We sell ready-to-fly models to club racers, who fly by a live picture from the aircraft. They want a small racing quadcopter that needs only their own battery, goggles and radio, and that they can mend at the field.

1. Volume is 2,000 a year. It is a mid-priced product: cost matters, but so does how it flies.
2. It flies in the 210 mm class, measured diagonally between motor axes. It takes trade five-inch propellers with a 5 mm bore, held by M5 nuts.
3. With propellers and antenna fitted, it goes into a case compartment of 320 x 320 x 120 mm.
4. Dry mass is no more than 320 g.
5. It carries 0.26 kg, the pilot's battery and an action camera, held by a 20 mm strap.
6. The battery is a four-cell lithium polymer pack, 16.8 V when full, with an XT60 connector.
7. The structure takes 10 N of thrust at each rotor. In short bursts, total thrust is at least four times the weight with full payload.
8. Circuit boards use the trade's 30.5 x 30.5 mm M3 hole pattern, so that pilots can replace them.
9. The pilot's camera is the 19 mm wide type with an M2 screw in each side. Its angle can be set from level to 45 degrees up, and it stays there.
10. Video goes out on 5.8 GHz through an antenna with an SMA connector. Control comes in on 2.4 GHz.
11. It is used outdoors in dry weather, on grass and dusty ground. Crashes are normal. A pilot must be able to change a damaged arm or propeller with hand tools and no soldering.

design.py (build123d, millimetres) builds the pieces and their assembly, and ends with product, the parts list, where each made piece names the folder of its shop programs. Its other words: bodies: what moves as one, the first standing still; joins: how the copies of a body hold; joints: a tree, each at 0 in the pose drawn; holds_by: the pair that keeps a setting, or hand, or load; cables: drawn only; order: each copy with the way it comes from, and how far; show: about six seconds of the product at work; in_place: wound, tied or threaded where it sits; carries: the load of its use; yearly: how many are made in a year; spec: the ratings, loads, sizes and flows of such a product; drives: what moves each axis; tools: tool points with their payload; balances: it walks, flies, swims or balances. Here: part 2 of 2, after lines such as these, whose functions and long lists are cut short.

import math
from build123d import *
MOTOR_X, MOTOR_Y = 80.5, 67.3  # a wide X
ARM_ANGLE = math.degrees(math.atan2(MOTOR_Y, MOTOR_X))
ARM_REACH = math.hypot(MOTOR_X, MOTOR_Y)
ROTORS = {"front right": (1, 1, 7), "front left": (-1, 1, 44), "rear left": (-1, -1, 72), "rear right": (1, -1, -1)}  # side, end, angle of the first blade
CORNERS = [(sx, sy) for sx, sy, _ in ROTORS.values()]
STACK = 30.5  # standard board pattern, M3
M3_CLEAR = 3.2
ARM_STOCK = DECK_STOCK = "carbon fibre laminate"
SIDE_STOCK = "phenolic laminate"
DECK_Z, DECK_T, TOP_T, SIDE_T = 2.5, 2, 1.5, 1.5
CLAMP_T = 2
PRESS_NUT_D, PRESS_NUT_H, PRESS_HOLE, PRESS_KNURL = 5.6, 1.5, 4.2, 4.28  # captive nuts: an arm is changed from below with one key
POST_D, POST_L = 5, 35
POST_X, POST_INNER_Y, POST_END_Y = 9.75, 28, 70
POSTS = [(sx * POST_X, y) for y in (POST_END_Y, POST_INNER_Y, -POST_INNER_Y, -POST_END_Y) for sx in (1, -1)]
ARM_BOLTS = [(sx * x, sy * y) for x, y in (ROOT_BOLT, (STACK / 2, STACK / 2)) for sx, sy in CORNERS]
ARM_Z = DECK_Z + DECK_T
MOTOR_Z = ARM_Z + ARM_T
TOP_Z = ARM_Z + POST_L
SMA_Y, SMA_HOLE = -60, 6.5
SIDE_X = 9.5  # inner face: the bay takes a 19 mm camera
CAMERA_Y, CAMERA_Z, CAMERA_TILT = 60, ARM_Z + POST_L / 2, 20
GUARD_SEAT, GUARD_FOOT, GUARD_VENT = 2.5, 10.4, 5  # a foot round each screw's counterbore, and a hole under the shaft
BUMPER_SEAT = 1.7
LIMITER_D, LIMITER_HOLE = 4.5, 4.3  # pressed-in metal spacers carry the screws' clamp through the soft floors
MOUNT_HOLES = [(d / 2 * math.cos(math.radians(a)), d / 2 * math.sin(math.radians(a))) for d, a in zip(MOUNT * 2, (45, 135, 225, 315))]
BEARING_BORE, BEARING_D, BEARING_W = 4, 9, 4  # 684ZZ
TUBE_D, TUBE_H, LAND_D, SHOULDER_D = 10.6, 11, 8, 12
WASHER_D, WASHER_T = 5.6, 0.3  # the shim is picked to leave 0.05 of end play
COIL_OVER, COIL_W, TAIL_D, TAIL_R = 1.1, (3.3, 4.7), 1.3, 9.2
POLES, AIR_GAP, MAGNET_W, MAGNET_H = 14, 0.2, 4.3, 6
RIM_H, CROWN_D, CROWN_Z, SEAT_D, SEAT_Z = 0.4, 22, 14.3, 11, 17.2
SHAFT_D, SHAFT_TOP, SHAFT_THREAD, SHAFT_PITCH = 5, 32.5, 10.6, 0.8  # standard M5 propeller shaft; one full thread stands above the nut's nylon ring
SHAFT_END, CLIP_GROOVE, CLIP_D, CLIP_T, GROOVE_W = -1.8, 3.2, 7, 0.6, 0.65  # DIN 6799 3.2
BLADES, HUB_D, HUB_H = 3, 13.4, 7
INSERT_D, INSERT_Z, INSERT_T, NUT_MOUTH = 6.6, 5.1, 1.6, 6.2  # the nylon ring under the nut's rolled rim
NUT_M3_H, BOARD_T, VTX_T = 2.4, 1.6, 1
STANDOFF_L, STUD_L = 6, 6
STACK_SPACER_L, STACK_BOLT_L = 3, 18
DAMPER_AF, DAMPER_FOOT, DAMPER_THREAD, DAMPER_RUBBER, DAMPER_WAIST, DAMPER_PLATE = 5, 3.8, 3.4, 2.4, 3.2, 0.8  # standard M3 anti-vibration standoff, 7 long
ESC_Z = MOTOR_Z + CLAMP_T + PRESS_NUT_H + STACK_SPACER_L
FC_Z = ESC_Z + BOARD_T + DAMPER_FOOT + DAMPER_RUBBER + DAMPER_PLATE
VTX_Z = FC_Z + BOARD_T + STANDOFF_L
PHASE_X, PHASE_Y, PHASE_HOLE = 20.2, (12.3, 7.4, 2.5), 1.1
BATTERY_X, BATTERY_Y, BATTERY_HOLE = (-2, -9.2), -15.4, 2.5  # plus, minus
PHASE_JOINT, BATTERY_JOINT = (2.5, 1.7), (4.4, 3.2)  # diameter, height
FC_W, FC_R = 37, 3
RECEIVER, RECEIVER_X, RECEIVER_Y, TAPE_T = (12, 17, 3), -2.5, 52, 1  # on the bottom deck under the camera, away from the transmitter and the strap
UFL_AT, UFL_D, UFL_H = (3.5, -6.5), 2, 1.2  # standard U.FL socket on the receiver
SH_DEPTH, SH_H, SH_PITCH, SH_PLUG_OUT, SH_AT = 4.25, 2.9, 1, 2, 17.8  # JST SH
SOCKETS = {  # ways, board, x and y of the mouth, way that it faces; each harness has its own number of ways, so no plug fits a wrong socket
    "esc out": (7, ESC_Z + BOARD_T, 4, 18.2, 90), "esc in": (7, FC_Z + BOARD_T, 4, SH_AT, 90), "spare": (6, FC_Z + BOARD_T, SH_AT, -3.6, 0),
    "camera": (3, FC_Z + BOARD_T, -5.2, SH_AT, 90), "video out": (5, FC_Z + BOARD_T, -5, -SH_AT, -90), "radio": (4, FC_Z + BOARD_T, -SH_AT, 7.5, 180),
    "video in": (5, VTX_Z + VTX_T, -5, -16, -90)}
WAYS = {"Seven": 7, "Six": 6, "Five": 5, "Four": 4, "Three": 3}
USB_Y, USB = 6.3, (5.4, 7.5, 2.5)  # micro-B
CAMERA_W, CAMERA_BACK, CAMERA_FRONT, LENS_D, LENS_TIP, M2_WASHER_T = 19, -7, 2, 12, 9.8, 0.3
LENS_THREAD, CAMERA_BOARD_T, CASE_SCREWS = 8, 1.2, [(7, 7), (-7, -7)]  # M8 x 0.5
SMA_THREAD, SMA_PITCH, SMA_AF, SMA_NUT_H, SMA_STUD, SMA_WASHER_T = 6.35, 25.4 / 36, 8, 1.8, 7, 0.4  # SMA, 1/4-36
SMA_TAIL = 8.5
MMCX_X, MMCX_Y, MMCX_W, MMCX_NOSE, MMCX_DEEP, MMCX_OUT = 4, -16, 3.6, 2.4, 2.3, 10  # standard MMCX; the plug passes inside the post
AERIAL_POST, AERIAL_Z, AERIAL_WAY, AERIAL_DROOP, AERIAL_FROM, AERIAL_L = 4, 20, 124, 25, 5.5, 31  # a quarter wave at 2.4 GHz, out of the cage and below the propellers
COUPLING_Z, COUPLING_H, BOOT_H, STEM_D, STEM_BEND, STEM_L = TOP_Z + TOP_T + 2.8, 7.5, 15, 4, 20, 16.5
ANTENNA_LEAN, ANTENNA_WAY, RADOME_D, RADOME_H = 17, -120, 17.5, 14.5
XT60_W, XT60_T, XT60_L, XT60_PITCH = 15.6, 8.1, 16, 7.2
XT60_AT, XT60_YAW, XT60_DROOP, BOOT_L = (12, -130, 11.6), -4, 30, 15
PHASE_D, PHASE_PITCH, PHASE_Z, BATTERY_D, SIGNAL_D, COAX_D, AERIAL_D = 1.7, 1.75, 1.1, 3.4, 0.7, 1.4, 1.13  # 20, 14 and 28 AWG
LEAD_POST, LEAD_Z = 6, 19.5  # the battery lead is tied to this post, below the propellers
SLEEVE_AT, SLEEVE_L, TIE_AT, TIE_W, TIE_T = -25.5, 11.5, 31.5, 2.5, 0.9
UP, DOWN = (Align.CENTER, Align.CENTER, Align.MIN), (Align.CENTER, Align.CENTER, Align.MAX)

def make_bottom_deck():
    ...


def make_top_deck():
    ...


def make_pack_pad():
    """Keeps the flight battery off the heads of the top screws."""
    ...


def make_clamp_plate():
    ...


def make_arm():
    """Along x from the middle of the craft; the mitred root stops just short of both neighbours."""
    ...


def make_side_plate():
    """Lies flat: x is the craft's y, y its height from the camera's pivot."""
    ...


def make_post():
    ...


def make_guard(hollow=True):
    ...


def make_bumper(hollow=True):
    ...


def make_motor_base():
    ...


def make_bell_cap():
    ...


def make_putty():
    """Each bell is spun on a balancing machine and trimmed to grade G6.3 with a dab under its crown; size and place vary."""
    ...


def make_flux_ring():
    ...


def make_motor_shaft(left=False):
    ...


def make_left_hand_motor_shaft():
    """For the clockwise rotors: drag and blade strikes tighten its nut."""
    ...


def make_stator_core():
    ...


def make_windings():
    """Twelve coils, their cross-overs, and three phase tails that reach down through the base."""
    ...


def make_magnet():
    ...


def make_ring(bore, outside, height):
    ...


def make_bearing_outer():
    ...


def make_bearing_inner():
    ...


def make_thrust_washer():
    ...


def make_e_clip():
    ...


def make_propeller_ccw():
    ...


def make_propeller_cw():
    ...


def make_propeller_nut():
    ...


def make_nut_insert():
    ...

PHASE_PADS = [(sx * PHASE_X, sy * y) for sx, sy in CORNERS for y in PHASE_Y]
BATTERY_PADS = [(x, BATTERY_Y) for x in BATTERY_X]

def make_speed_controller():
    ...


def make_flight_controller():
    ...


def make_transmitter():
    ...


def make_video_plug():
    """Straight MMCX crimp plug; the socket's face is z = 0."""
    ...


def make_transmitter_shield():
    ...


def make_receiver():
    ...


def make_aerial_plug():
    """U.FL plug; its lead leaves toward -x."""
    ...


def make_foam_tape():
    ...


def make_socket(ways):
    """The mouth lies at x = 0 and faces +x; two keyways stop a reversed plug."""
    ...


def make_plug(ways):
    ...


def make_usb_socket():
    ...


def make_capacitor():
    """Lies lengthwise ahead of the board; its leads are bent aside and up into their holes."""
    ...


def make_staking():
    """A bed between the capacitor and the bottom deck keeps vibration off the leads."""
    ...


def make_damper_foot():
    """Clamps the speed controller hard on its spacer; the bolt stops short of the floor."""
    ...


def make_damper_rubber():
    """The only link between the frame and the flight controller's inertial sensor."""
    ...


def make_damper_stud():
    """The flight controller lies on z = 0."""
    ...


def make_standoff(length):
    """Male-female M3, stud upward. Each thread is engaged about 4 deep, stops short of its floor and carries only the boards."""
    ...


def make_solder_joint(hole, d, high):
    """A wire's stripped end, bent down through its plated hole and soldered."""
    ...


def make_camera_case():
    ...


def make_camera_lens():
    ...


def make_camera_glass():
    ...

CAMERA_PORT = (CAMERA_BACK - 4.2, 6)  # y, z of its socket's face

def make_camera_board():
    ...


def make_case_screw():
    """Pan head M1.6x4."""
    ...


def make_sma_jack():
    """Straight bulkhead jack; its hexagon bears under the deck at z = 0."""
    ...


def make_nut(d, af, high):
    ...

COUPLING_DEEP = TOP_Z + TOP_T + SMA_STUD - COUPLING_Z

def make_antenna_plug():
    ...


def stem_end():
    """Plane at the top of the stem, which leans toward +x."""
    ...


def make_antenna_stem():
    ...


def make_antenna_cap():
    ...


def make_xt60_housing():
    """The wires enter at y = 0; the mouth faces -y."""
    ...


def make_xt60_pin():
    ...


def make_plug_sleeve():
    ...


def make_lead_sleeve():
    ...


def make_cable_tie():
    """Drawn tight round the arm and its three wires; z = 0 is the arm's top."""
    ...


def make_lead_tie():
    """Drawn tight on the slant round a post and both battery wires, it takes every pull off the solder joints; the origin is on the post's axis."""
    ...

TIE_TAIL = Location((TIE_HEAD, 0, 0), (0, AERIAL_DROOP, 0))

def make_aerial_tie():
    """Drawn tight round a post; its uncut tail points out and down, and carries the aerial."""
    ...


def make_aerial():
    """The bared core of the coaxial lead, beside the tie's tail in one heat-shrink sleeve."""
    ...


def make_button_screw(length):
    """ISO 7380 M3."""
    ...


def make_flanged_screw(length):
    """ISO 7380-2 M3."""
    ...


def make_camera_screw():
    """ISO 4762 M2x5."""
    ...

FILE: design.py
def make_press_nut():
    """Broaching nut M3 for laminates and aluminium."""
    with BuildPart() as nut:
        Cylinder(PRESS_NUT_D / 2, PRESS_NUT_H, align=UP)
        Cylinder(PRESS_KNURL / 2, PRESS_NUT_H, align=DOWN)
        Hole(1.5)
    return nut.part


# ================================================================ places
def heading(sx, sy):
    return math.degrees(math.atan2(sy * MOTOR_Y, sx * MOTOR_X))


FLIP = Rot(180, 0, 0)
ARMS = [Rot(0, 0, heading(sx, sy)) * (Pos(0, 0, ARM_Z) if sx == sy else Pos(0, 0, MOTOR_Z) * FLIP) for sx, sy in CORNERS]
STATORS = [Location((sx * MOTOR_X, sy * MOTOR_Y, MOTOR_Z), (0, 0, heading(sx, sy))) for sx, sy in CORNERS]
BELLS = [Location((sx * MOTOR_X, sy * MOTOR_Y, MOTOR_Z), (0, 0, angle)) for sx, sy, angle in ROTORS.values()]
TIES = [Rot(0, 0, heading(sx, sy)) * Location((TIE_AT, 0, MOTOR_Z), (0, 0, 0 if sx == sy else 180)) for sx, sy in CORNERS]
BEARING_Z = (WASHER_T, TUBE_H - BEARING_W)
STUDS = ARM_BOLTS[4:]
CAMERA = Location((0, CAMERA_Y, CAMERA_Z), (CAMERA_TILT, 0, 0))
PIVOTS = [Location((sx * (SIDE_X + SIDE_T), CAMERA_Y, CAMERA_Z), (0, sx * 90, 0)) for sx in (1, -1)]
ANTENNA = Location((0, SMA_Y, COUPLING_Z), (0, 0, ANTENNA_WAY))
XT60 = Pos(*XT60_AT) * Rot(0, 0, XT60_YAW) * Rot(XT60_DROOP, 0, 0)
XT60_POLES = [XT60 * Pos(sx * XT60_PITCH / 2, 0, 0) for sx in (1, -1)]
VIDEO_PLUG = Location((MMCX_X, MMCX_Y, VTX_Z + VTX_T + MMCX_W / 2), (90, 0, 0))
RADIO = Pos(RECEIVER_X, RECEIVER_Y, ARM_Z + TAPE_T)
AERIAL_PLUG = RADIO * Location((*UFL_AT, RECEIVER[2]), (0, 0, 20))
AERIAL_TIE = Location((*POSTS[AERIAL_POST - 1], AERIAL_Z), (0, 0, AERIAL_WAY))
AERIAL = AERIAL_TIE * TIE_TAIL
LEAD_TIE = Pos(*POSTS[LEAD_POST - 1], LEAD_Z)
PORTS = {name: Location((x, y, z), (0, 0, way)) for name, (_, z, x, y, way) in SOCKETS.items()}


def ports(ways):
    return [PORTS[name] for name in SOCKETS if SOCKETS[name][0] == ways]


if __name__ == "__main__":
    arm, side_plate, post, guard = make_arm(), make_side_plate(), make_post(), make_guard()
    base, core, windings, cap, ring, shaft, magnet = make_motor_base(), make_stator_core(), make_windings(), make_bell_cap(), make_flux_ring(), make_motor_shaft(), make_magnet()
    outer, inner, washer, clip = make_bearing_outer(), make_bearing_inner(), make_thrust_washer(), make_e_clip()
    left_shaft, putty = make_left_hand_motor_shaft(), make_putty()
    ccw, cw, propeller_nut, insert = make_propeller_ccw(), make_propeller_cw(), make_propeller_nut(), make_nut_insert()
    screw = {length: make_button_screw(length) for length in (6, 8, 12, STACK_BOLT_L)}
    flanged_screw = {length: make_flanged_screw(length) for length in (8, 10)}
    press_nut, plain_nut, standoff = make_press_nut(), make_nut(3, 5.5, NUT_M3_H), make_standoff(STANDOFF_L)
    damper_foot, damper_rubber, damper_stud = make_damper_foot(), make_damper_rubber(), make_damper_stud()
    stack_spacer, guard_spacer, bumper_spacer = (make_ring(M3_CLEAR, LIMITER_D, length) for length in (STACK_SPACER_L, ARM_Z - GUARD_SEAT, DECK_Z - BUMPER_SEAT))
    socket, plug = ({ways: make(ways) for ways in WAYS.values()} for make in (make_socket, make_plug))
    case_screw, camera_screw, camera_washer = make_case_screw(), make_camera_screw(), make_ring(2.2, 5, M2_WASHER_T)
    solder, tie, lead_sleeve, plug_pin, plug_sleeve = make_solder_joint(PHASE_HOLE, *PHASE_JOINT), make_cable_tie(), make_lead_sleeve(), make_xt60_pin(), make_plug_sleeve()
    battery_solder = make_solder_joint(BATTERY_HOLE, *BATTERY_JOINT)
    assembly = Compound(children=[
        Pos(0, 0, DECK_Z) * make_bottom_deck(),  # Bottom deck-1
        Pos(0, 0, TOP_Z) * make_top_deck(),  # Top deck-1
        Pos(0, 0, TOP_Z + TOP_T) * make_pack_pad(),  # Pack pad-1
        Pos(0, 0, MOTOR_Z) * make_clamp_plate(),  # Clamp plate-1
        *[place * arm for place in ARMS],  # Arm
        *[Plane((x, 0, CAMERA_Z), (0, 1, 0), (1, 0, 0)).location * side_plate for x in (SIDE_X, -SIDE_X - SIDE_T)],  # Side plate
        *[Pos(x, y, ARM_Z) * post for x, y in POSTS],  # Post
        *[Pos(x, y, TOP_Z + TOP_T) * screw[6] for x, y in POSTS],  # Top screw
        *[Pos(x, y, BUMPER_SEAT) * FLIP * flanged_screw[8] for x, y in POSTS[:2]],  # Bumper screw
        *[Pos(x, y, DECK_Z) * FLIP * screw[8] for x, y in POSTS[2:]],  # Bottom screw
        *[Pos(x, y, DECK_Z) * FLIP * screw[12] for x, y in ARM_BOLTS[:4]],  # Root bolt
        *[Pos(x, y, DECK_Z) * FLIP * screw[STACK_BOLT_L] for x, y in STUDS],  # Stack bolt
        *[Pos(x, y, MOTOR_Z + CLAMP_T) * press_nut for x, y in ARM_BOLTS],  # Arm nut
        *[Pos(x, y, ESC_Z - STACK_SPACER_L) * stack_spacer for x, y in STUDS],  # Stack spacer
        make_bumper(),  # Bumper-1
        *[place * Pos(0, 0, -MOTOR_Z) * guard for place in STATORS],  # Guard
        *[place * Pos(x, y, GUARD_SEAT - MOTOR_Z) * guard_spacer for place in STATORS for x, y in MOUNT_HOLES],  # Guard spacer
        *[Pos(x, y, BUMPER_SEAT) * bumper_spacer for x, y in POSTS[:2]],  # Bumper spacer
        *[place * Pos(x, y, GUARD_SEAT - MOTOR_Z) * FLIP * flanged_screw[10] for place in STATORS for x, y in MOUNT_HOLES],  # Motor screw
        *[place * base for place in STATORS],  # Motor base
        *[place * core for place in STATORS],  # Stator core
        *[place * windings for place in STATORS],  # Motor windings
        *[place * Pos(0, 0, z) * outer for place in STATORS for z in BEARING_Z],  # Bearing outer ring
        *[place * Pos(0, 0, z) * inner for place in BELLS for z in BEARING_Z],  # Bearing inner ring
        *[place * shaft for place in BELLS[::2]],  # Motor shaft
        *[place * left_shaft for place in BELLS[1::2]],  # Left-hand motor shaft
        *[place * cap for place in BELLS],  # Bell cap
        *[place * ring for place in BELLS],  # Flux ring
        *[place * Rot(0, 0, k * 360 / POLES) * magnet for place in BELLS for k in range(POLES)],  # Magnet
        *[place * putty for place in BELLS],  # Balancing putty
        *[place * washer for place in BELLS],  # Thrust washer
        *[place * Pos(0, 0, -GROOVE_W) * clip for place in STATORS],  # Shaft clip
        *[place * Pos(0, 0, SEAT_Z) * ccw for place in BELLS[::2]],  # Propeller CCW
        *[place * Pos(0, 0, SEAT_Z) * cw for place in BELLS[1::2]],  # Propeller CW
        *[place * Pos(0, 0, SEAT_Z + HUB_H) * propeller_nut for place in BELLS[::2]],  # Red propeller nut
        *[place * Pos(0, 0, SEAT_Z + HUB_H) * propeller_nut for place in BELLS[1::2]],  # Black propeller nut
        *[place * Pos(0, 0, SEAT_Z + HUB_H) * insert for place in BELLS[::2]],  # Red nut insert
        *[place * Pos(0, 0, SEAT_Z + HUB_H) * insert for place in BELLS[1::2]],  # Black nut insert
        *[place * lead_sleeve for place in STATORS],  # Lead sleeve
        *[place * tie for place in TIES],  # Cable tie
        Pos(0, 0, ESC_Z) * make_speed_controller(),  # Speed controller-1
        *[Pos(x, y, ESC_Z + BOARD_T) * solder for x, y in PHASE_PADS],  # Solder joint
        *[Pos(x, y, ESC_Z + BOARD_T) * battery_solder for x, y in BATTERY_PADS],  # Battery joint
        make_capacitor(),  # Capacitor-1
        make_staking(),  # Capacitor staking-1
        *[Pos(x, y, ESC_Z + BOARD_T) * damper_foot for x, y in STUDS],  # Damper foot
        *[Pos(x, y, ESC_Z + BOARD_T) * damper_rubber for x, y in STUDS],  # Damper rubber
        *[Pos(x, y, FC_Z) * damper_stud for x, y in STUDS],  # Damper stud
        Pos(0, 0, FC_Z) * make_flight_controller(),  # Flight controller-1
        Pos(FC_W / 2, USB_Y, FC_Z + BOARD_T) * make_usb_socket(),  # USB socket-1
        *[Pos(x, y, VTX_Z - STANDOFF_L) * standoff for x, y in STUDS],  # Upper standoff
        Pos(0, 0, VTX_Z) * make_transmitter(),  # Video transmitter-1
        Pos(0, 0, VTX_Z) * make_transmitter_shield(),  # Transmitter shield-1
        *[Pos(x, y, VTX_Z + VTX_T) * plain_nut for x, y in STUDS],  # Stack nut
        VIDEO_PLUG * make_video_plug(),  # Video plug-1
        RADIO * Pos(0, 0, -TAPE_T) * make_foam_tape(),  # Foam tape-1
        RADIO * make_receiver(),  # Receiver-1
        AERIAL_PLUG * make_aerial_plug(),  # Aerial plug-1
        AERIAL_TIE * make_aerial_tie(),  # Aerial tie-1
        AERIAL * make_aerial(),  # Receiver aerial-1
        *[place * socket[7] for place in ports(7)],  # Seven-way socket
        *[place * socket[6] for place in ports(6)],  # Six-way socket
        *[place * socket[5] for place in ports(5)],  # Five-way socket
        *[place * socket[4] for place in ports(4)],  # Four-way socket
        *[place * socket[3] for place in ports(3)],  # Three-way socket
        *[place * plug[7] for place in ports(7)],  # Seven-way plug
        *[place * plug[5] for place in ports(5)],  # Five-way plug
        *[place * plug[4] for place in ports(4)],  # Four-way plug
        *[place * plug[3] for place in ports(3)],  # Three-way plug
        CAMERA * make_camera_case(),  # Camera case-1
        CAMERA * make_camera_lens(),  # Camera lens-1
        CAMERA * make_camera_glass(),  # Camera glass-1
        CAMERA * make_camera_board(),  # Camera board-1
        *[CAMERA * Location((x, CAMERA_BACK - CAMERA_BOARD_T, z), (90, 0, 0)) * case_screw for x, z in CASE_SCREWS],  # Case screw
        *[place * camera_washer for place in PIVOTS],  # Camera washer
        *[place * Pos(0, 0, M2_WASHER_T) * camera_screw for place in PIVOTS],  # Camera screw
        Pos(0, SMA_Y, TOP_Z) * make_sma_jack(),  # Antenna jack-1
        Pos(0, SMA_Y, TOP_Z + TOP_T) * make_ring(SMA_HOLE, 9.4, SMA_WASHER_T),  # Jack washer-1
        Pos(0, SMA_Y, TOP_Z + TOP_T + SMA_WASHER_T) * make_nut(SMA_THREAD, SMA_AF, SMA_NUT_H),  # Jack nut-1
        ANTENNA * make_antenna_plug(),  # Antenna plug-1
        ANTENNA * make_antenna_stem(),  # Antenna stem-1
        ANTENNA * stem_end().location * make_antenna_cap(),  # Antenna cap-1
        XT60 * make_xt60_housing(),  # Battery plug-1
        *[place * plug_pin for place in XT60_POLES],  # Battery plug pin
        XT60_POLES[0] * plug_sleeve,  # Red sleeve-1
        XT60_POLES[1] * plug_sleeve,  # Black sleeve-1
        LEAD_TIE * make_lead_tie(),  # Lead tie-1
    ])


# ================================================================ cables
def at(place, point, way, body="frame"):
    """A cable's point and direction, given in a piece's own coordinates."""
    start, ahead = (place * Pos(*point)).position, (place * Pos(Vector(point) + Vector(way).normalized())).position
    return [body, [round(v, 2) for v in start], [round(v, 3) for v in ahead - start]]


FRAME = Location()


def phase_wire(sx, sy, k):
    """From a winding's tail along the arm, under the tie, up beside the stack bolt and over to its pad."""
    a, pad_z = math.radians(ARM_ANGLE), ESC_Z + BOARD_T + 1
    along = lambda r: (r * math.cos(a) - k * PHASE_PITCH * math.sin(a), r * math.sin(a) + k * PHASE_PITCH * math.cos(a), MOTOR_Z + PHASE_Z)
    inward = (-math.cos(a), -math.sin(a), 0)
    rise = {1: [((19.4, 19.2, 13.5), (-0.5, -0.2, 1)), ((19, 18.2, 19), (0.2, -0.55, 1)), ((19.6, PHASE_Y[2] + 0.7, pad_z + 0.8), (0.2, -1, -0.85))],
            0: [((20.4, 17.8, 13.8), (-0.45, -0.15, 1)), ((20.7, 13.3, 21.1), (0.15, -1, 0.4)), ((20.5, PHASE_Y[1] - 0.7, pad_z + 1), (-0.25, -0.9, -1))],
            -1: [((23.6, 14.7, 12), (0, -1, 0.7)), ((23.8, 12.4, 15.2), (-0.1, -0.3, 1)), ((20.8, PHASE_Y[0] - 0.3, pad_z + 1.1), (-1, 0.1, 0.5))]}[k]
    way = [(along(ARM_REACH - TAIL_R - TAIL_D / 2), inward), (along(ARM_REACH + SLEEVE_AT - 1), inward), (along(TIE_AT + 0.5), inward), *rise]
    return [at(FRAME, (sx * x, sy * y, z), (sx * u, sy * v, w)) for (x, y, z), (u, v, w) in way]


def battery_wire(pole):
    """From its pad through the tie, out between the rear posts and down to the plug."""
    (x, y), side = BATTERY_PADS[pole], 0.5 - pole
    return [at(FRAME, (x, y - 1.5, LEAD_Z), (0.25 * pole, -1, 0)), at(LEAD_TIE, (POST_D / 2 + BATTERY_D * (1 + side), 0, 0), (0.05, -1, 0)),
            at(FRAME, (2.5 + 5 * side, -POST_END_Y, LEAD_Z), (0.2, -1, 0.03)), at(FRAME, (9.8 + 7 * side, -100, LEAD_Z + 2.5), (0.25, -1, 0.03)),
            at(XT60_POLES[pole], (0, BOOT_L, 0), (0, -1, 0)), at(XT60_POLES[pole], (0, 2, 0), (0, -1, 0))]


def pin(port, k, way):
    """Wire k at the back of a plug; way 1 leaves it, -1 enters it."""
    return at(PORTS[port], (SH_PLUG_OUT, (k - (SOCKETS[port][0] - 1) / 2) * SH_PITCH, SH_H / 2), (way, 0, 0))


def loop(start, end, reach):
    """A U between two plugs that face the same way."""
    middle = (Vector(start[1]) + Vector(end[1])) / 2 + Vector(start[2]) * reach
    return [start, at(FRAME, tuple(middle), tuple(Vector(end[1]) - Vector(start[1]))), end]


COLOURS = {"red": "#d8382c", "black": "#1c1c1e", "blue": "#3050b0", "white": "#e8e8e8", "yellow": "#e0c840", "green": "#3a9a50"}


def wire(d, colour, through):
    return {"d": d, "finish": f"{COLOURS[colour]} plastic", "through": through}


def radio_wire(k):
    """Round the front left standoff, inside the post and down beside the capacitor."""
    s = (1.5 - k) * SH_PITCH
    return [pin("radio", k, 1), at(FRAME, (-24 + s, 12, 27.4), (0, 1, -0.1)), at(FRAME, (-14, 21.5 - s, 25 + 0.6 * s), (1, 0.15, -0.2)),
            at(FRAME, (-5 + 0.4 * s, 27.5, 20.5 + 1.2 * s), (0.15, 1, -0.7)), at(FRAME, (-6.9 + 0.45 * s, 36, 11 + 1.2 * s), (-0.1, 1, -1.1)),
            at(RADIO, (-3.5 + 0.9 * s, -RECEIVER[1] / 2, RECEIVER[2] / 2), (0, 1, -0.2))]


def camera_wire(k):
    """Over the capacitor and down beside it; the loop is the slack for the tilt."""
    s = (1 - k) * SH_PITCH
    return [pin("camera", k, 1), at(FRAME, (-1.5 + s, 26.5, 25), (0.8, 1, -0.8)), at(FRAME, (4.5 + s, 32.5, 17.5), (0.5, 0.7, -1)), at(FRAME, (7 + s, 38, 12.5), (0, 1, 0)),
            at(FRAME, (4.5 + s, 42, 18), (-0.5, 0.1, 1)), at(CAMERA, (1.25 * s, *CAMERA_PORT), (0, 1, 0), "camera")]


COAX_WAY = [  # from the transmitter over the battery lead and down to the deck, where its slack lies, and up to the jack
    ((0, -34, 32.5), (-1, -0.6, -0.7)), ((-7.5, -39, 20), (-0.1, -0.3, -1)), ((-5, -43.5, 7.5), (0.6, -0.7, -0.6)), ((2, -51, ARM_Z + COAX_D / 2 + 0.2), (0.6, -1, 0)),
    ((4, -61, 6.5), (-0.5, -1, 0.4)), ((-4, -63.5, 20), (-0.1, 0.2, 1)), ((0, SMA_Y, TOP_Z - SMA_TAIL), (0, 0, 1))]
AERIAL_LEAD = [  # out between the post and the left side plate
    at(AERIAL_PLUG, (-3.5, 0, UFL_H), (-1, 0, 0)), at(FRAME, (-6, 38.6, 13), (0.15, -1, 0.55)), at(FRAME, (-9.6, 33.9, 17.9), (-1, 0, 0.4)),
    at(AERIAL, (AERIAL_FROM, -(TIE_T + AERIAL_D) / 2, 0), (1, 0, 0))]

CABLES = [
    *[wire(BATTERY_D, colour, battery_wire(pole)) for pole, colour in enumerate(("red", "black"))],
    *[wire(PHASE_D, "black", phase_wire(sx, sy, k)) for sx, sy in CORNERS for k in (-1, 0, 1)],
    *[wire(SIGNAL_D, colour, loop(pin("esc out", k, 1), pin("esc in", k, -1), 3.8)) for k, colour in enumerate(("red", "black", "blue", "blue", "white", "white", "yellow"))],
    *[wire(SIGNAL_D, colour, loop(pin("video out", k, 1), pin("video in", k, -1), 3.9)) for k, colour in enumerate(("red", "black", "yellow", "black", "green"))],
    *[wire(SIGNAL_D, colour, radio_wire(k)) for k, colour in enumerate(("red", "black", "white", "green"))],
    *[wire(SIGNAL_D, colour, camera_wire(k)) for k, colour in enumerate(("red", "black", "yellow"))],
    wire(COAX_D, "black", [at(VIDEO_PLUG, (0, 0, MMCX_OUT), (0, 0, 1)), *(at(FRAME, point, way) for point, way in COAX_WAY)]),
    wire(AERIAL_D, "black", AERIAL_LEAD),
]


# ================================================================ product
def copies(name, first, count=1):
    return [f"{name}-{first + k}" for k in range(count)]


def put(names, way=None, travel=30):
    return {"put": [names] if isinstance(names, str) else names, **({"from": list(way), "travel": travel} if way else {})}


def thread(male, d, pitch, start, end, left=False):
    return {"male": male, "d": d, "pitch": pitch, "from": list(start), "to": list(end), **({"left": True} if left else {})}


ABOVE, BELOW = (0, 0, 1), (0, 0, -1)
NUMBERS = range(1, len(ROTORS) + 1)
PROPELLERS = [f"Propeller {'CCW' if n % 2 else 'CW'}-{(n + 1) // 2}" for n in NUMBERS]
PROPELLER_NUTS = [f"{'Red' if n % 2 else 'Black'} propeller nut-{(n + 1) // 2}" for n in NUMBERS]
NUT_INSERTS = [f"{'Red' if n % 2 else 'Black'} nut insert-{(n + 1) // 2}" for n in NUMBERS]
SHAFTS = [f"{'Motor' if n % 2 else 'Left-hand motor'} shaft-{(n + 1) // 2}" for n in NUMBERS]
DAMPERS = [f"Damper {part}-{n}" for n in NUMBERS for part in ("foot", "rubber", "stud")]
FC_SOCKETS = ["USB socket-1", "Seven-way socket-2", "Six-way socket-1", "Five-way socket-1", "Four-way socket-1", "Three-way socket-1"]
PLUGGED = {word: ways for word, ways in WAYS.items() if ways != SOCKETS["spare"][0]}
guard_spacers = lambda n: copies("Guard spacer", (n - 1) * len(MOUNT_HOLES) + 1, len(MOUNT_HOLES))
magnets = lambda n: copies("Magnet", (n - 1) * POLES + 1, POLES)
bearing = lambda k: [f"Bearing outer ring-{k}", f"Bearing inner ring-{k}"]
CAMERA_UNIT = ["Camera case-1", "Camera lens-1", "Camera glass-1", "Camera board-1", *copies("Case screw", 1, 2)]


def motor_steps(n):
    side = [round(v, 4) for v in at(STATORS[n - 1], (0, 0, 0), (-1, 0, 0))[2]]
    return [
        {"group": f"bell {n}", "steps": [put(f"Bell cap-{n}"), put(SHAFTS[n - 1], BELOW), put(f"Flux ring-{n}", BELOW), put(magnets(n), BELOW),
                                         {"put": [f"Balancing putty-{n}"], "in_place": "poured"}]},
        {"group": f"motor {n}", "steps": [put(f"Motor base-{n}"), put(bearing(2 * n - 1), BELOW), put(bearing(2 * n), ABOVE), put([f"Stator core-{n}", f"Motor windings-{n}"], ABOVE),
                                          put(f"@bell {n}", ABOVE), put(f"Thrust washer-{n}", BELOW), put(f"Shaft clip-{n}", side)]},
        {"group": f"guard {n}", "steps": [put(f"Guard-{n}"), put(guard_spacers(n), BELOW)]}]


FRAME_BLACK, RED_ANODISED, RED_TPU, RED_PC = "#26272a plastic", "#b8303a anodised", "#b82a30 plastic", "#ff4a48 plastic"
STATOR = "wound brushless stator 2205, 12 teeth, 2300 KV, 27 A, 16.8 V"
CAMERA_NAME = "micro FPV camera 19 mm, 1200 TVL, 1.8 mm lens, 5 V 0.1 A"
ANTENNA_NAME = "lollipop antenna 5.8 GHz RHCP, SMA plug"
VTX_NAME = "video transmitter module 5.8 GHz, 25 to 600 mW, 7 to 24 V, 30.5 mm holes"
XT60_NAME = "XT60 battery plug, male, 60 A"
DAMPER_NAME = "rubber anti-vibration standoff M3, male-female, 7 + 6"
NUT_NAMES = {left: f"flanged nylon-insert lock nut M5, {'left' if left else 'right'}-hand, aluminium" for left in (False, True)}
NYLON = {"material": "PA6", "finish": "#e8e6dc plastic"}
screws = lambda length: {"bought": f"ISO7380 M3x{length} with thread lock", "finish": "blackened steel"}
flanged_screws = lambda length: {"bought": f"flanged button head screw M3 x {length} to ISO 7380-2, with thread lock", "material": "steel", "finish": "blackened steel", "grams": round(0.27 + 0.043 * length, 2),
                                 "threads": [thread(True, 3, 0.5, (0, 0, 0), (0, 0, -length))]}
shafts = lambda folder, left: {"folder": folder, "material": "stainless steel 420", "finish": "blackened steel",
                               "threads": [thread(True, SHAFT_D, SHAFT_PITCH, (0, 0, SHAFT_TOP), (0, 0, SHAFT_TOP - SHAFT_THREAD), left)]}
propeller_nuts = lambda finish, left: {"bought": NUT_NAMES[left], "material": "aluminium 7075", "finish": finish, "grams": 0.65, "threads": [thread(False, SHAFT_D, SHAFT_PITCH, (0, 0, 0), (0, 0, INSERT_Z), left)]}
nut_inserts = lambda finish, left: {"bought": NUT_NAMES[left], "material": "PA6", "finish": finish, "grams": 0.03}
ties = lambda colour: {"bought": "cable tie 2.5 x 100, nylon, 80 N", "material": "pa66", "finish": f"{colour} plastic", "grams": 0.15, "flexible": True}
standoffs = lambda length: {"bought": f"nylon male-female hexagon standoff M3 x {length} + {STUD_L}", **NYLON, "grams": 0.2,
                            "threads": [thread(False, 3, 0.5, (0, 0, 0), (0, 0, length - 1)), thread(True, 3, 0.5, (0, 0, length), (0, 0, length + STUD_L))]}
spacers = lambda length: {"bought": f"aluminium spacer {M3_CLEAR} x {LIMITER_D} x {length:.1f}", "material": "aluminium", "finish": "aluminium", "grams": round(0.021 * length, 2)}

product = {
    "name": "210 mm FPV racing quadcopter",
    "yearly": 2000,
    "pieces": {
        "Bottom deck": {"folder": "bottom_deck", "material": DECK_STOCK, "finish": FRAME_BLACK},
        "Top deck": {"folder": "top_deck", "material": DECK_STOCK, "finish": FRAME_BLACK},
        "Clamp plate": {"folder": "clamp_plate", "material": DECK_STOCK, "finish": FRAME_BLACK},
        "Arm": {"folder": "arm", "material": ARM_STOCK, "finish": FRAME_BLACK},
        "Side plate": {"folder": "side_plate", "material": SIDE_STOCK, "finish": "#26272a plastic"},
        "Post": {"folder": "post", "material": "aluminium 6061-T6", "finish": "#d0383a anodised"},
        "Guard": {"folder": "guard", "material": "TPU", "finish": RED_TPU},
        "Bumper": {"folder": "bumper", "material": "TPU", "finish": RED_TPU},
        "Motor base": {"folder": "motor_base", "material": "aluminium 6061-T6", "finish": RED_ANODISED},
        "Bell cap": {"folder": "bell_cap", "material": "aluminium 6061-T6", "finish": "black anodised"},
        "Flux ring": {"folder": "flux_ring", "material": "mild steel S235", "finish": "blackened steel"},
        "Motor shaft": shafts("motor_shaft", False), "Left-hand motor shaft": shafts("left_hand_motor_shaft", True),
        "Propeller CCW": {"folder": "propeller_ccw", "material": "PC", "finish": RED_PC},
        "Propeller CW": {"folder": "propeller_cw", "material": "PC", "finish": RED_PC},
        "Speed controller": {"folder": "speed_controller", "material": "FR4", "finish": "black plastic"},
        "Flight controller": {"folder": "flight_controller", "material": "FR4", "finish": "black plastic"},
        "Top screw": screws(6), "Bottom screw": screws(8), "Root bolt": screws(12), "Stack bolt": screws(STACK_BOLT_L), "Bumper screw": flanged_screws(8), "Motor screw": flanged_screws(10),
        "Arm nut": {"bought": "knurled broaching nut M3 for a 4.2 hole", "material": "steel", "finish": "zinc steel", "grams": 0.3, "threads": [thread(False, 3, 0.5, (0, 0, -PRESS_NUT_H), (0, 0, PRESS_NUT_H))]},
        "Guard spacer": spacers(ARM_Z - GUARD_SEAT), "Stack spacer": spacers(STACK_SPACER_L), "Bumper spacer": spacers(DECK_Z - BUMPER_SEAT),
        "Stator core": {"bought": STATOR, "material": "electrical steel", "finish": "#3c5a46 paint", "grams": 6},
        "Motor windings": {"bought": STATOR, "material": "copper", "finish": "copper", "grams": 4.6},
        "Magnet": {"bought": "arc magnet N52H, 6 x 4.3 x 1.4", "material": "neodymium", "finish": "nickel", "grams": 0.27},
        "Balancing putty": {"bought": "two-part epoxy balancing putty", "material": "epoxy", "finish": "#3a6ab0 plastic", "grams": 0.01},
        "Bearing outer ring": {"bought": "BEARING 684"}, "Bearing inner ring": {"bought": "BEARING 684"},
        "Thrust washer": {"bought": "brass shim washer 4 x 5.6 x 0.3", "material": "brass", "finish": "brass", "grams": 0.03},
        "Shaft clip": {"bought": "DIN6799 3.2"},
        "Red propeller nut": propeller_nuts("#d0383a anodised", False), "Black propeller nut": propeller_nuts("black anodised", True),
        "Red nut insert": nut_inserts("#e8e6dc plastic", False), "Black nut insert": nut_inserts("dark grey plastic", True),
        "Lead sleeve": {"bought": "heat-shrink tube 6 x 12", "material": "polyolefin", "finish": "black rubber", "grams": 0.1},
        "Cable tie": ties("white"), "Lead tie": ties("black"), "Aerial tie": ties("black"),
        "Solder joint": {"bought": "solder wire SAC305", "material": "tin", "finish": "tin", "grams": 0.06},
        "Battery joint": {"bought": "solder wire SAC305", "material": "tin", "finish": "tin", "grams": 0.35},
        "Capacitor staking": {"bought": "neutral-cure silicone adhesive", "material": "silicone", "finish": "black rubber", "grams": 0.1},
        "Capacitor": {"bought": "polymer electrolytic capacitor 1000 uF 25 V, 10 x 16", "material": "aluminium", "finish": "black plastic", "grams": 2.2},
        "Damper foot": {"bought": DAMPER_NAME, "material": "steel", "finish": "blackened steel", "grams": 0.45, "threads": [thread(False, 3, 0.5, (0, 0, 0), (0, 0, DAMPER_THREAD))]},
        "Damper rubber": {"bought": DAMPER_NAME, "material": "rubber", "finish": "black rubber", "grams": 0.03},
        "Damper stud": {"bought": DAMPER_NAME, "material": "steel", "finish": "blackened steel", "grams": 0.38, "threads": [thread(True, 3, 0.5, (0, 0, 0), (0, 0, STUD_L))]},
        "Upper standoff": standoffs(STANDOFF_L),
        "Stack nut": {"bought": "ISO4032 M3"},  # locked with a dab of varnish
        "USB socket": {"bought": "USB micro-B socket", "material": "steel", "finish": "nickel", "grams": 0.3},
        **{f"{word}-way socket": {"bought": f"JST SH socket, {ways} ways, side entry", "material": "PA6", "finish": "#ece6c8 plastic", "grams": 0.1} for word, ways in WAYS.items()},
        **{f"{word}-way plug": {"bought": f"JST SH plug, {ways} ways, 1 A", "material": "PBT", "finish": "white plastic", "grams": 0.1} for word, ways in PLUGGED.items()},
        "Video transmitter": {"bought": VTX_NAME, "material": "FR4", "finish": "#8a2a22 plastic", "grams": 4.5},
        "Transmitter shield": {"bought": VTX_NAME, "material": "tinplate", "finish": "tin", "grams": 3},
        "Video plug": {"bought": "MMCX plug, straight, crimped on the jack's coaxial lead", "material": "brass", "finish": "gold", "grams": 0.5},
        "Foam tape": {"bought": "double-sided foam tape 1 mm", "material": "foam", "finish": "black foam", "grams": 0.05},
        "Pack pad": {"bought": "self-adhesive EVA foam sheet 5 mm, firm, die-cut", "material": "foam", "finish": "black foam", "grams": 1.3},
        "Receiver": {"bought": "radio receiver module 2.4 GHz, 8 channels, serial, 5 V 0.05 A, U.FL socket, in heat-shrink", "material": "FR4", "finish": "black plastic", "grams": 1.5},
        "Aerial plug": {"bought": "U.FL plug, crimped on the aerial's coaxial lead", "material": "brass", "finish": "gold", "grams": 0.05},
        "Receiver aerial": {"bought": "whip aerial 2.4 GHz on a 1.13 coaxial lead, in heat-shrink", "material": "polyolefin", "finish": "black rubber", "grams": 0.3},
        "Camera case": {"bought": CAMERA_NAME, "material": "ABS", "finish": "black plastic", "grams": 2,
                        "threads": [thread(False, 2, 0.4, (sx * CAMERA_W / 2, 0, 0), (sx * (CAMERA_W / 2 - 4), 0, 0)) for sx in (1, -1)]
                        + [thread(False, 1.6, 0.35, (x, CAMERA_BACK, z), (x, CAMERA_BACK + 3.6, z)) for x, z in CASE_SCREWS] + [thread(False, LENS_THREAD, 0.5, (0, 4.3, 0), (0, -3.5, 0))]},
        "Case screw": {"bought": CAMERA_NAME, "material": "steel", "finish": "nickel", "grams": 0.08, "threads": [thread(True, 1.6, 0.35, (0, 0, 0), (0, 0, -4))]},
        "Camera lens": {"bought": CAMERA_NAME, "material": "aluminium", "finish": "black plastic", "grams": 2, "threads": [thread(True, LENS_THREAD, 0.5, (0, -2, 0), (0, 4.8, 0))]},
        "Camera glass": {"bought": CAMERA_NAME, "material": "glass", "finish": "#2c3848 plastic", "grams": 0.1},
        "Camera board": {"bought": CAMERA_NAME, "material": "FR4", "finish": "black plastic", "grams": 1.4},
        "Camera washer": {"bought": "ISO7089 M2", "finish": "blackened steel"}, "Camera screw": {"bought": "ISO4762 M2x5 with nylon patch", "finish": "blackened steel"},
        "Antenna jack": {"bought": "SMA bulkhead jack, straight, on a coaxial lead", "material": "brass", "finish": "gold", "grams": 3,
                         "threads": [thread(True, SMA_THREAD, SMA_PITCH, (0, 0, 0), (0, 0, TOP_T + SMA_STUD))]},
        "Jack washer": {"bought": "SMA lock washer 1/4 inch", "material": "brass", "finish": "gold", "grams": 0.1},
        "Jack nut": {"bought": "SMA panel nut 1/4-36", "material": "brass", "finish": "gold", "grams": 0.35, "threads": [thread(False, SMA_THREAD, SMA_PITCH, (0, 0, 0), (0, 0, SMA_NUT_H))]},
        "Antenna plug": {"bought": ANTENNA_NAME, "material": "brass", "finish": "gold", "grams": 2.5, "threads": [thread(False, SMA_THREAD, SMA_PITCH, (0, 0, 0), (0, 0, COUPLING_DEEP))]},
        "Antenna stem": {"bought": ANTENNA_NAME, "material": "copper", "finish": "black plastic", "grams": 2.7},
        "Antenna cap": {"bought": ANTENNA_NAME, "material": "ABS", "finish": "#d0242e plastic", "grams": 2.3},
        "Battery plug": {"bought": XT60_NAME, "material": "PA6", "finish": "#f2bc3c plastic", "grams": 1.3},
        "Battery plug pin": {"bought": XT60_NAME, "material": "brass", "finish": "gold", "grams": 1.1},
        "Red sleeve": {"bought": "heat-shrink tube 5 x 17, red", "material": "polyolefin", "finish": "#d84048 plastic", "grams": 0.1},
        "Black sleeve": {"bought": "heat-shrink tube 5 x 17, black", "material": "polyolefin", "finish": "black rubber", "grams": 0.1},
    },
    "bodies": {
        "frame": ["Bottom deck-1"],
        **{f"{name} rotor": [SHAFTS[n - 1], f"Bell cap-{n}", f"Flux ring-{n}", *magnets(n), f"Balancing putty-{n}", *copies("Bearing inner ring", 2 * n - 1, 2), f"Thrust washer-{n}", f"Shaft clip-{n}",
                             PROPELLERS[n - 1], PROPELLER_NUTS[n - 1], NUT_INSERTS[n - 1]] for n, name in zip(NUMBERS, ROTORS)},
        "camera": [*CAMERA_UNIT, *copies("Camera screw", 1, 2), *copies("Camera washer", 1, 2)],
    },
    "joins": [
        *[join for n, shaft in zip(NUMBERS, SHAFTS) for join in (
            [shaft, f"Bell cap-{n}", "press"], [f"Flux ring-{n}", f"Bell cap-{n}", "glue"], *([m, f"Flux ring-{n}", "glue"] for m in magnets(n)), [f"Balancing putty-{n}", f"Bell cap-{n}", "glue"],
            [f"Stator core-{n}", f"Motor base-{n}", "glue"], *([ring, f"Motor base-{n}", "press"] for ring in copies("Bearing outer ring", 2 * n - 1, 2)),
            [f"Shaft clip-{n}", shaft, "snap"], [f"Cable tie-{n}", f"Arm-{n}", "tie"], *([ring, f"Guard-{n}", "press"] for ring in guard_spacers(n)))],
        *[[ring, "Bumper-1", "press"] for ring in copies("Bumper spacer", 1, 2)],
        *[[part, "Speed controller-1", "solder"] for part in ("Capacitor-1", "Seven-way socket-1", *copies("Solder joint", 1, 12), *copies("Battery joint", 1, 2))],
        ["Capacitor staking-1", "Capacitor-1", "glue"], ["Capacitor staking-1", "Bottom deck-1", "glue"],
        *[[nut, "Clamp plate-1", "press"] for nut in copies("Arm nut", 1, 8)],
        *[[part, "Flight controller-1", "solder"] for part in FC_SOCKETS],
        ["Five-way socket-2", "Video transmitter-1", "solder"], ["Camera glass-1", "Camera lens-1", "glue"],
        *[[f"{word}-way plug-{k}", f"{word}-way socket-{k}", "press"] for word, ways in PLUGGED.items() for k in range(1, len(ports(ways)) + 1)],
        ["Video plug-1", "Video transmitter-1", "press"], ["Aerial plug-1", "Receiver-1", "press"],
        ["Pack pad-1", "Top deck-1", "glue"], ["Foam tape-1", "Bottom deck-1", "glue"], ["Receiver-1", "Foam tape-1", "glue"],
        ["Lead tie-1", f"Post-{LEAD_POST}", "tie"], ["Aerial tie-1", f"Post-{AERIAL_POST}", "tie"],
        ["Red sleeve-1", "Battery plug pin-1", "crimp"], ["Black sleeve-1", "Battery plug pin-2", "crimp"], ["Receiver aerial-1", "Aerial tie-1", "crimp"],  # shrunk on by heat
    ],
    "joints": [
        *[{"name": f"{name} rotor", "type": "hinge", "on": "frame", "moves": f"{name} rotor", "at": [sx * MOTOR_X, sy * MOTOR_Y, MOTOR_Z + TUBE_H / 2], "axis": [0, 0, 1]} for name, (sx, sy, _) in ROTORS.items()],
        {"name": "camera tilt", "type": "hinge", "on": "frame", "moves": "camera", "at": [0, CAMERA_Y, CAMERA_Z], "axis": [1, 0, 0], "range": [-51 - CAMERA_TILT, 51 - CAMERA_TILT], "holds_by": ["Camera washer-1", "Side plate-1"]},  # set by hand with both screws eased; flown from level to 45 degrees up
    ],
    # 2300 rpm/V is 4.15 mN m an ampere: 17 A rated, 27 A peak. On the spot that is 23,000 rpm and 9.3 N a rotor; 26,000 rpm in fast flight.
    # The flight controller reads the shunt and holds the pack's current to 95 A; each channel limits its duty at low speed and cuts off a stalled motor.
    # With its payload it hovers at 9,000 rpm and a quarter of the rated torque.
    "drives": [{"joint": f"{name} rotor", "by": [f"Stator core-{n}", f"Flux ring-{n}"], "rated": 0.07, "peak": 0.11, "speed": 156000, "brake": False} for n, name in zip(NUMBERS, ROTORS)],
    "tools": [{"on": "Top deck-1", "at": [0, 0, TOP_Z + TOP_T], "payload_kg": 0.26}],  # the flight battery and an action camera, strapped on
    "carries": [{"on": ["Top deck-1"], "newtons": 17}],  # the payload at full thrust
    "balances": True,
    # VBAT, 16.8 V, 45 A at rated torque, 95 A for seconds: the pilot's four-cell pack > XT60 (60 A, 180 A in bursts) > two 14 AWG wires, tied to a post > shunt > speed controller,
    #   with 1000 uF, a ceramic at each half bridge and a suppressor. This path has no fuse or switch: pulling the plug isolates all. The flight controller warns of a low pack.
    #   each motor: its own bridge of six transistors > three 20 AWG wires; no brake or encoder, the idle phase gives the position
    #   1 A fuse > seven-way harness (VBAT 0.4 A, ground, four throttle lines, current signal) > flight controller
    #   five-way harness (VBAT 0.3 A, ground, video, video ground, control) > transmitter > MMCX plug > coaxial lead > antenna
    # 10 V, 0.03 A, from a regulator on the speed controller: the four gate drivers
    # 5 V, 1 A, from the flight controller's converter or from USB, each through its own diode: camera by the three-way harness (5 V, ground, video);
    #   receiver by the four-way harness (5 V, ground, two serial lines) > U.FL plug > coaxial lead > whip aerial; the spare six-way socket
    # 3.3 V, 0.25 A, from a regulator on each board: processors, current amplifier, inertial sensor, barometer, video overlay, card
    "cables": CABLES,
    "order": [
        *[step for n in NUMBERS for step in motor_steps(n)],
        {"group": "bumper", "steps": [put("Bumper-1"), put(copies("Bumper spacer", 1, 2), BELOW)]},
        {"group": "speed controller", "steps": [put("Speed controller-1"), put("Seven-way socket-1", ABOVE), put("Capacitor-1", BELOW)]},
        {"group": "flight controller", "steps": [put("Flight controller-1"), put(FC_SOCKETS, ABOVE)]},
        {"group": "transmitter", "steps": [put(["Video transmitter-1", "Transmitter shield-1"]), put("Five-way socket-2", ABOVE)]},
        {"group": "camera", "steps": [put(CAMERA_UNIT), *[put(f"{name}-{k}", (sx, 0, 0)) for k, sx in ((1, 1), (2, -1)) for name in ("Side plate", "Camera washer", "Camera screw")]]},
        {"group": "top deck", "steps": [put("Top deck-1"), put("Antenna jack-1", BELOW), put("Jack washer-1", ABOVE), put("Jack nut-1", ABOVE)]},
        {"group": "battery lead", "steps": [put(["Battery plug-1", *copies("Battery plug pin", 1, 2)]), put(["Red sleeve-1", "Black sleeve-1"], at(XT60, (0, 0, 0), (0, 1, 0))[2])]},
        {"group": "clamp plate", "steps": [put("Clamp plate-1"), put(copies("Arm nut", 1, 8), ABOVE)]},
        put("Bottom deck-1"), *[put(f"Arm-{n}", ABOVE) for n in NUMBERS], put("@clamp plate", ABOVE),
        put([*copies("Root bolt", 1, 4), *copies("Stack bolt", 1, 4)], BELOW), put(copies("Stack spacer", 1, 4), ABOVE),
        *[step for n in NUMBERS for step in (put(f"@guard {n}", BELOW), put(f"@motor {n}", ABOVE), put(copies("Motor screw", 4 * n - 3, 4), BELOW))],
        put(copies("Lead sleeve", 1, 4), ABOVE),  # slid over the motor's wires and shrunk
        put("@speed controller", ABOVE), put(DAMPERS, ABOVE), {"put": ["Capacitor staking-1"], "in_place": "poured"}, put(copies("Solder joint", 1, 12), ABOVE),
        {"put": copies("Cable tie", 1, 4), "in_place": "tied"}, put("@battery lead", ABOVE), put(copies("Battery joint", 1, 2), ABOVE),
        put("@flight controller", ABOVE), put(copies("Upper standoff", 1, 4), ABOVE), put("@transmitter", ABOVE), put(copies("Stack nut", 1, 4), ABOVE),
        put("Foam tape-1", ABOVE), put("Receiver-1", ABOVE), put("Aerial plug-1", ABOVE),
        put([*copies("Seven-way plug", 1, 2), "Three-way plug-1"], (0, 1, 0), 10), put(copies("Five-way plug", 1, 2), (0, -1, 0), 10), put("Four-way plug-1", (-1, 0, 0), 10),
        put("@bumper", BELOW), put("@camera", ABOVE, 45), put(copies("Post", 1, 8), ABOVE, 45), put([*copies("Bumper screw", 1, 2), *copies("Bottom screw", 1, 6)], BELOW),
        {"put": ["Lead tie-1", "Aerial tie-1"], "in_place": "tied"}, put("Receiver aerial-1", at(AERIAL, (0, 0, 0), (1, 0, 0))[2], AERIAL_L + 2),
        put("Video plug-1", (0, -1, 0), 10), put("@top deck", ABOVE), put(copies("Top screw", 1, 8), ABOVE), put("Pack pad-1", ABOVE), put(["Antenna plug-1", "Antenna stem-1", "Antenna cap-1"], ABOVE),
        put(PROPELLERS, ABOVE), put([*PROPELLER_NUTS, *NUT_INSERTS], ABOVE),
    ],
    "show": [
        {"move": {"camera tilt": -CAMERA_TILT}, "seconds": 0.6},
        {"move": {"camera tilt": 15}, "seconds": 0.9},
        {"move": {f"{name} rotor": sx * sy * 360 for name, (sx, sy, _) in ROTORS.items()}, "seconds": 1.5},
        {"move": {f"{name} rotor": sx * sy * 2520 for name, (sx, sy, _) in ROTORS.items()}, "seconds": 3, "steady": True},
    ],
    "spec": {
        "grams": 320,
        "volts": 16.8,
        "mates": [["Speed controller-1", f"holes {STACK}"], ["Flight controller-1", f"holes {STACK}"], ["Motor shaft-1", "M5"]],
        "loads": [{"on": "Bell cap-1", "newtons": 10, "way": list(ABOVE)}],  # one rotor's full thrust; the four arms are alike
    },
}
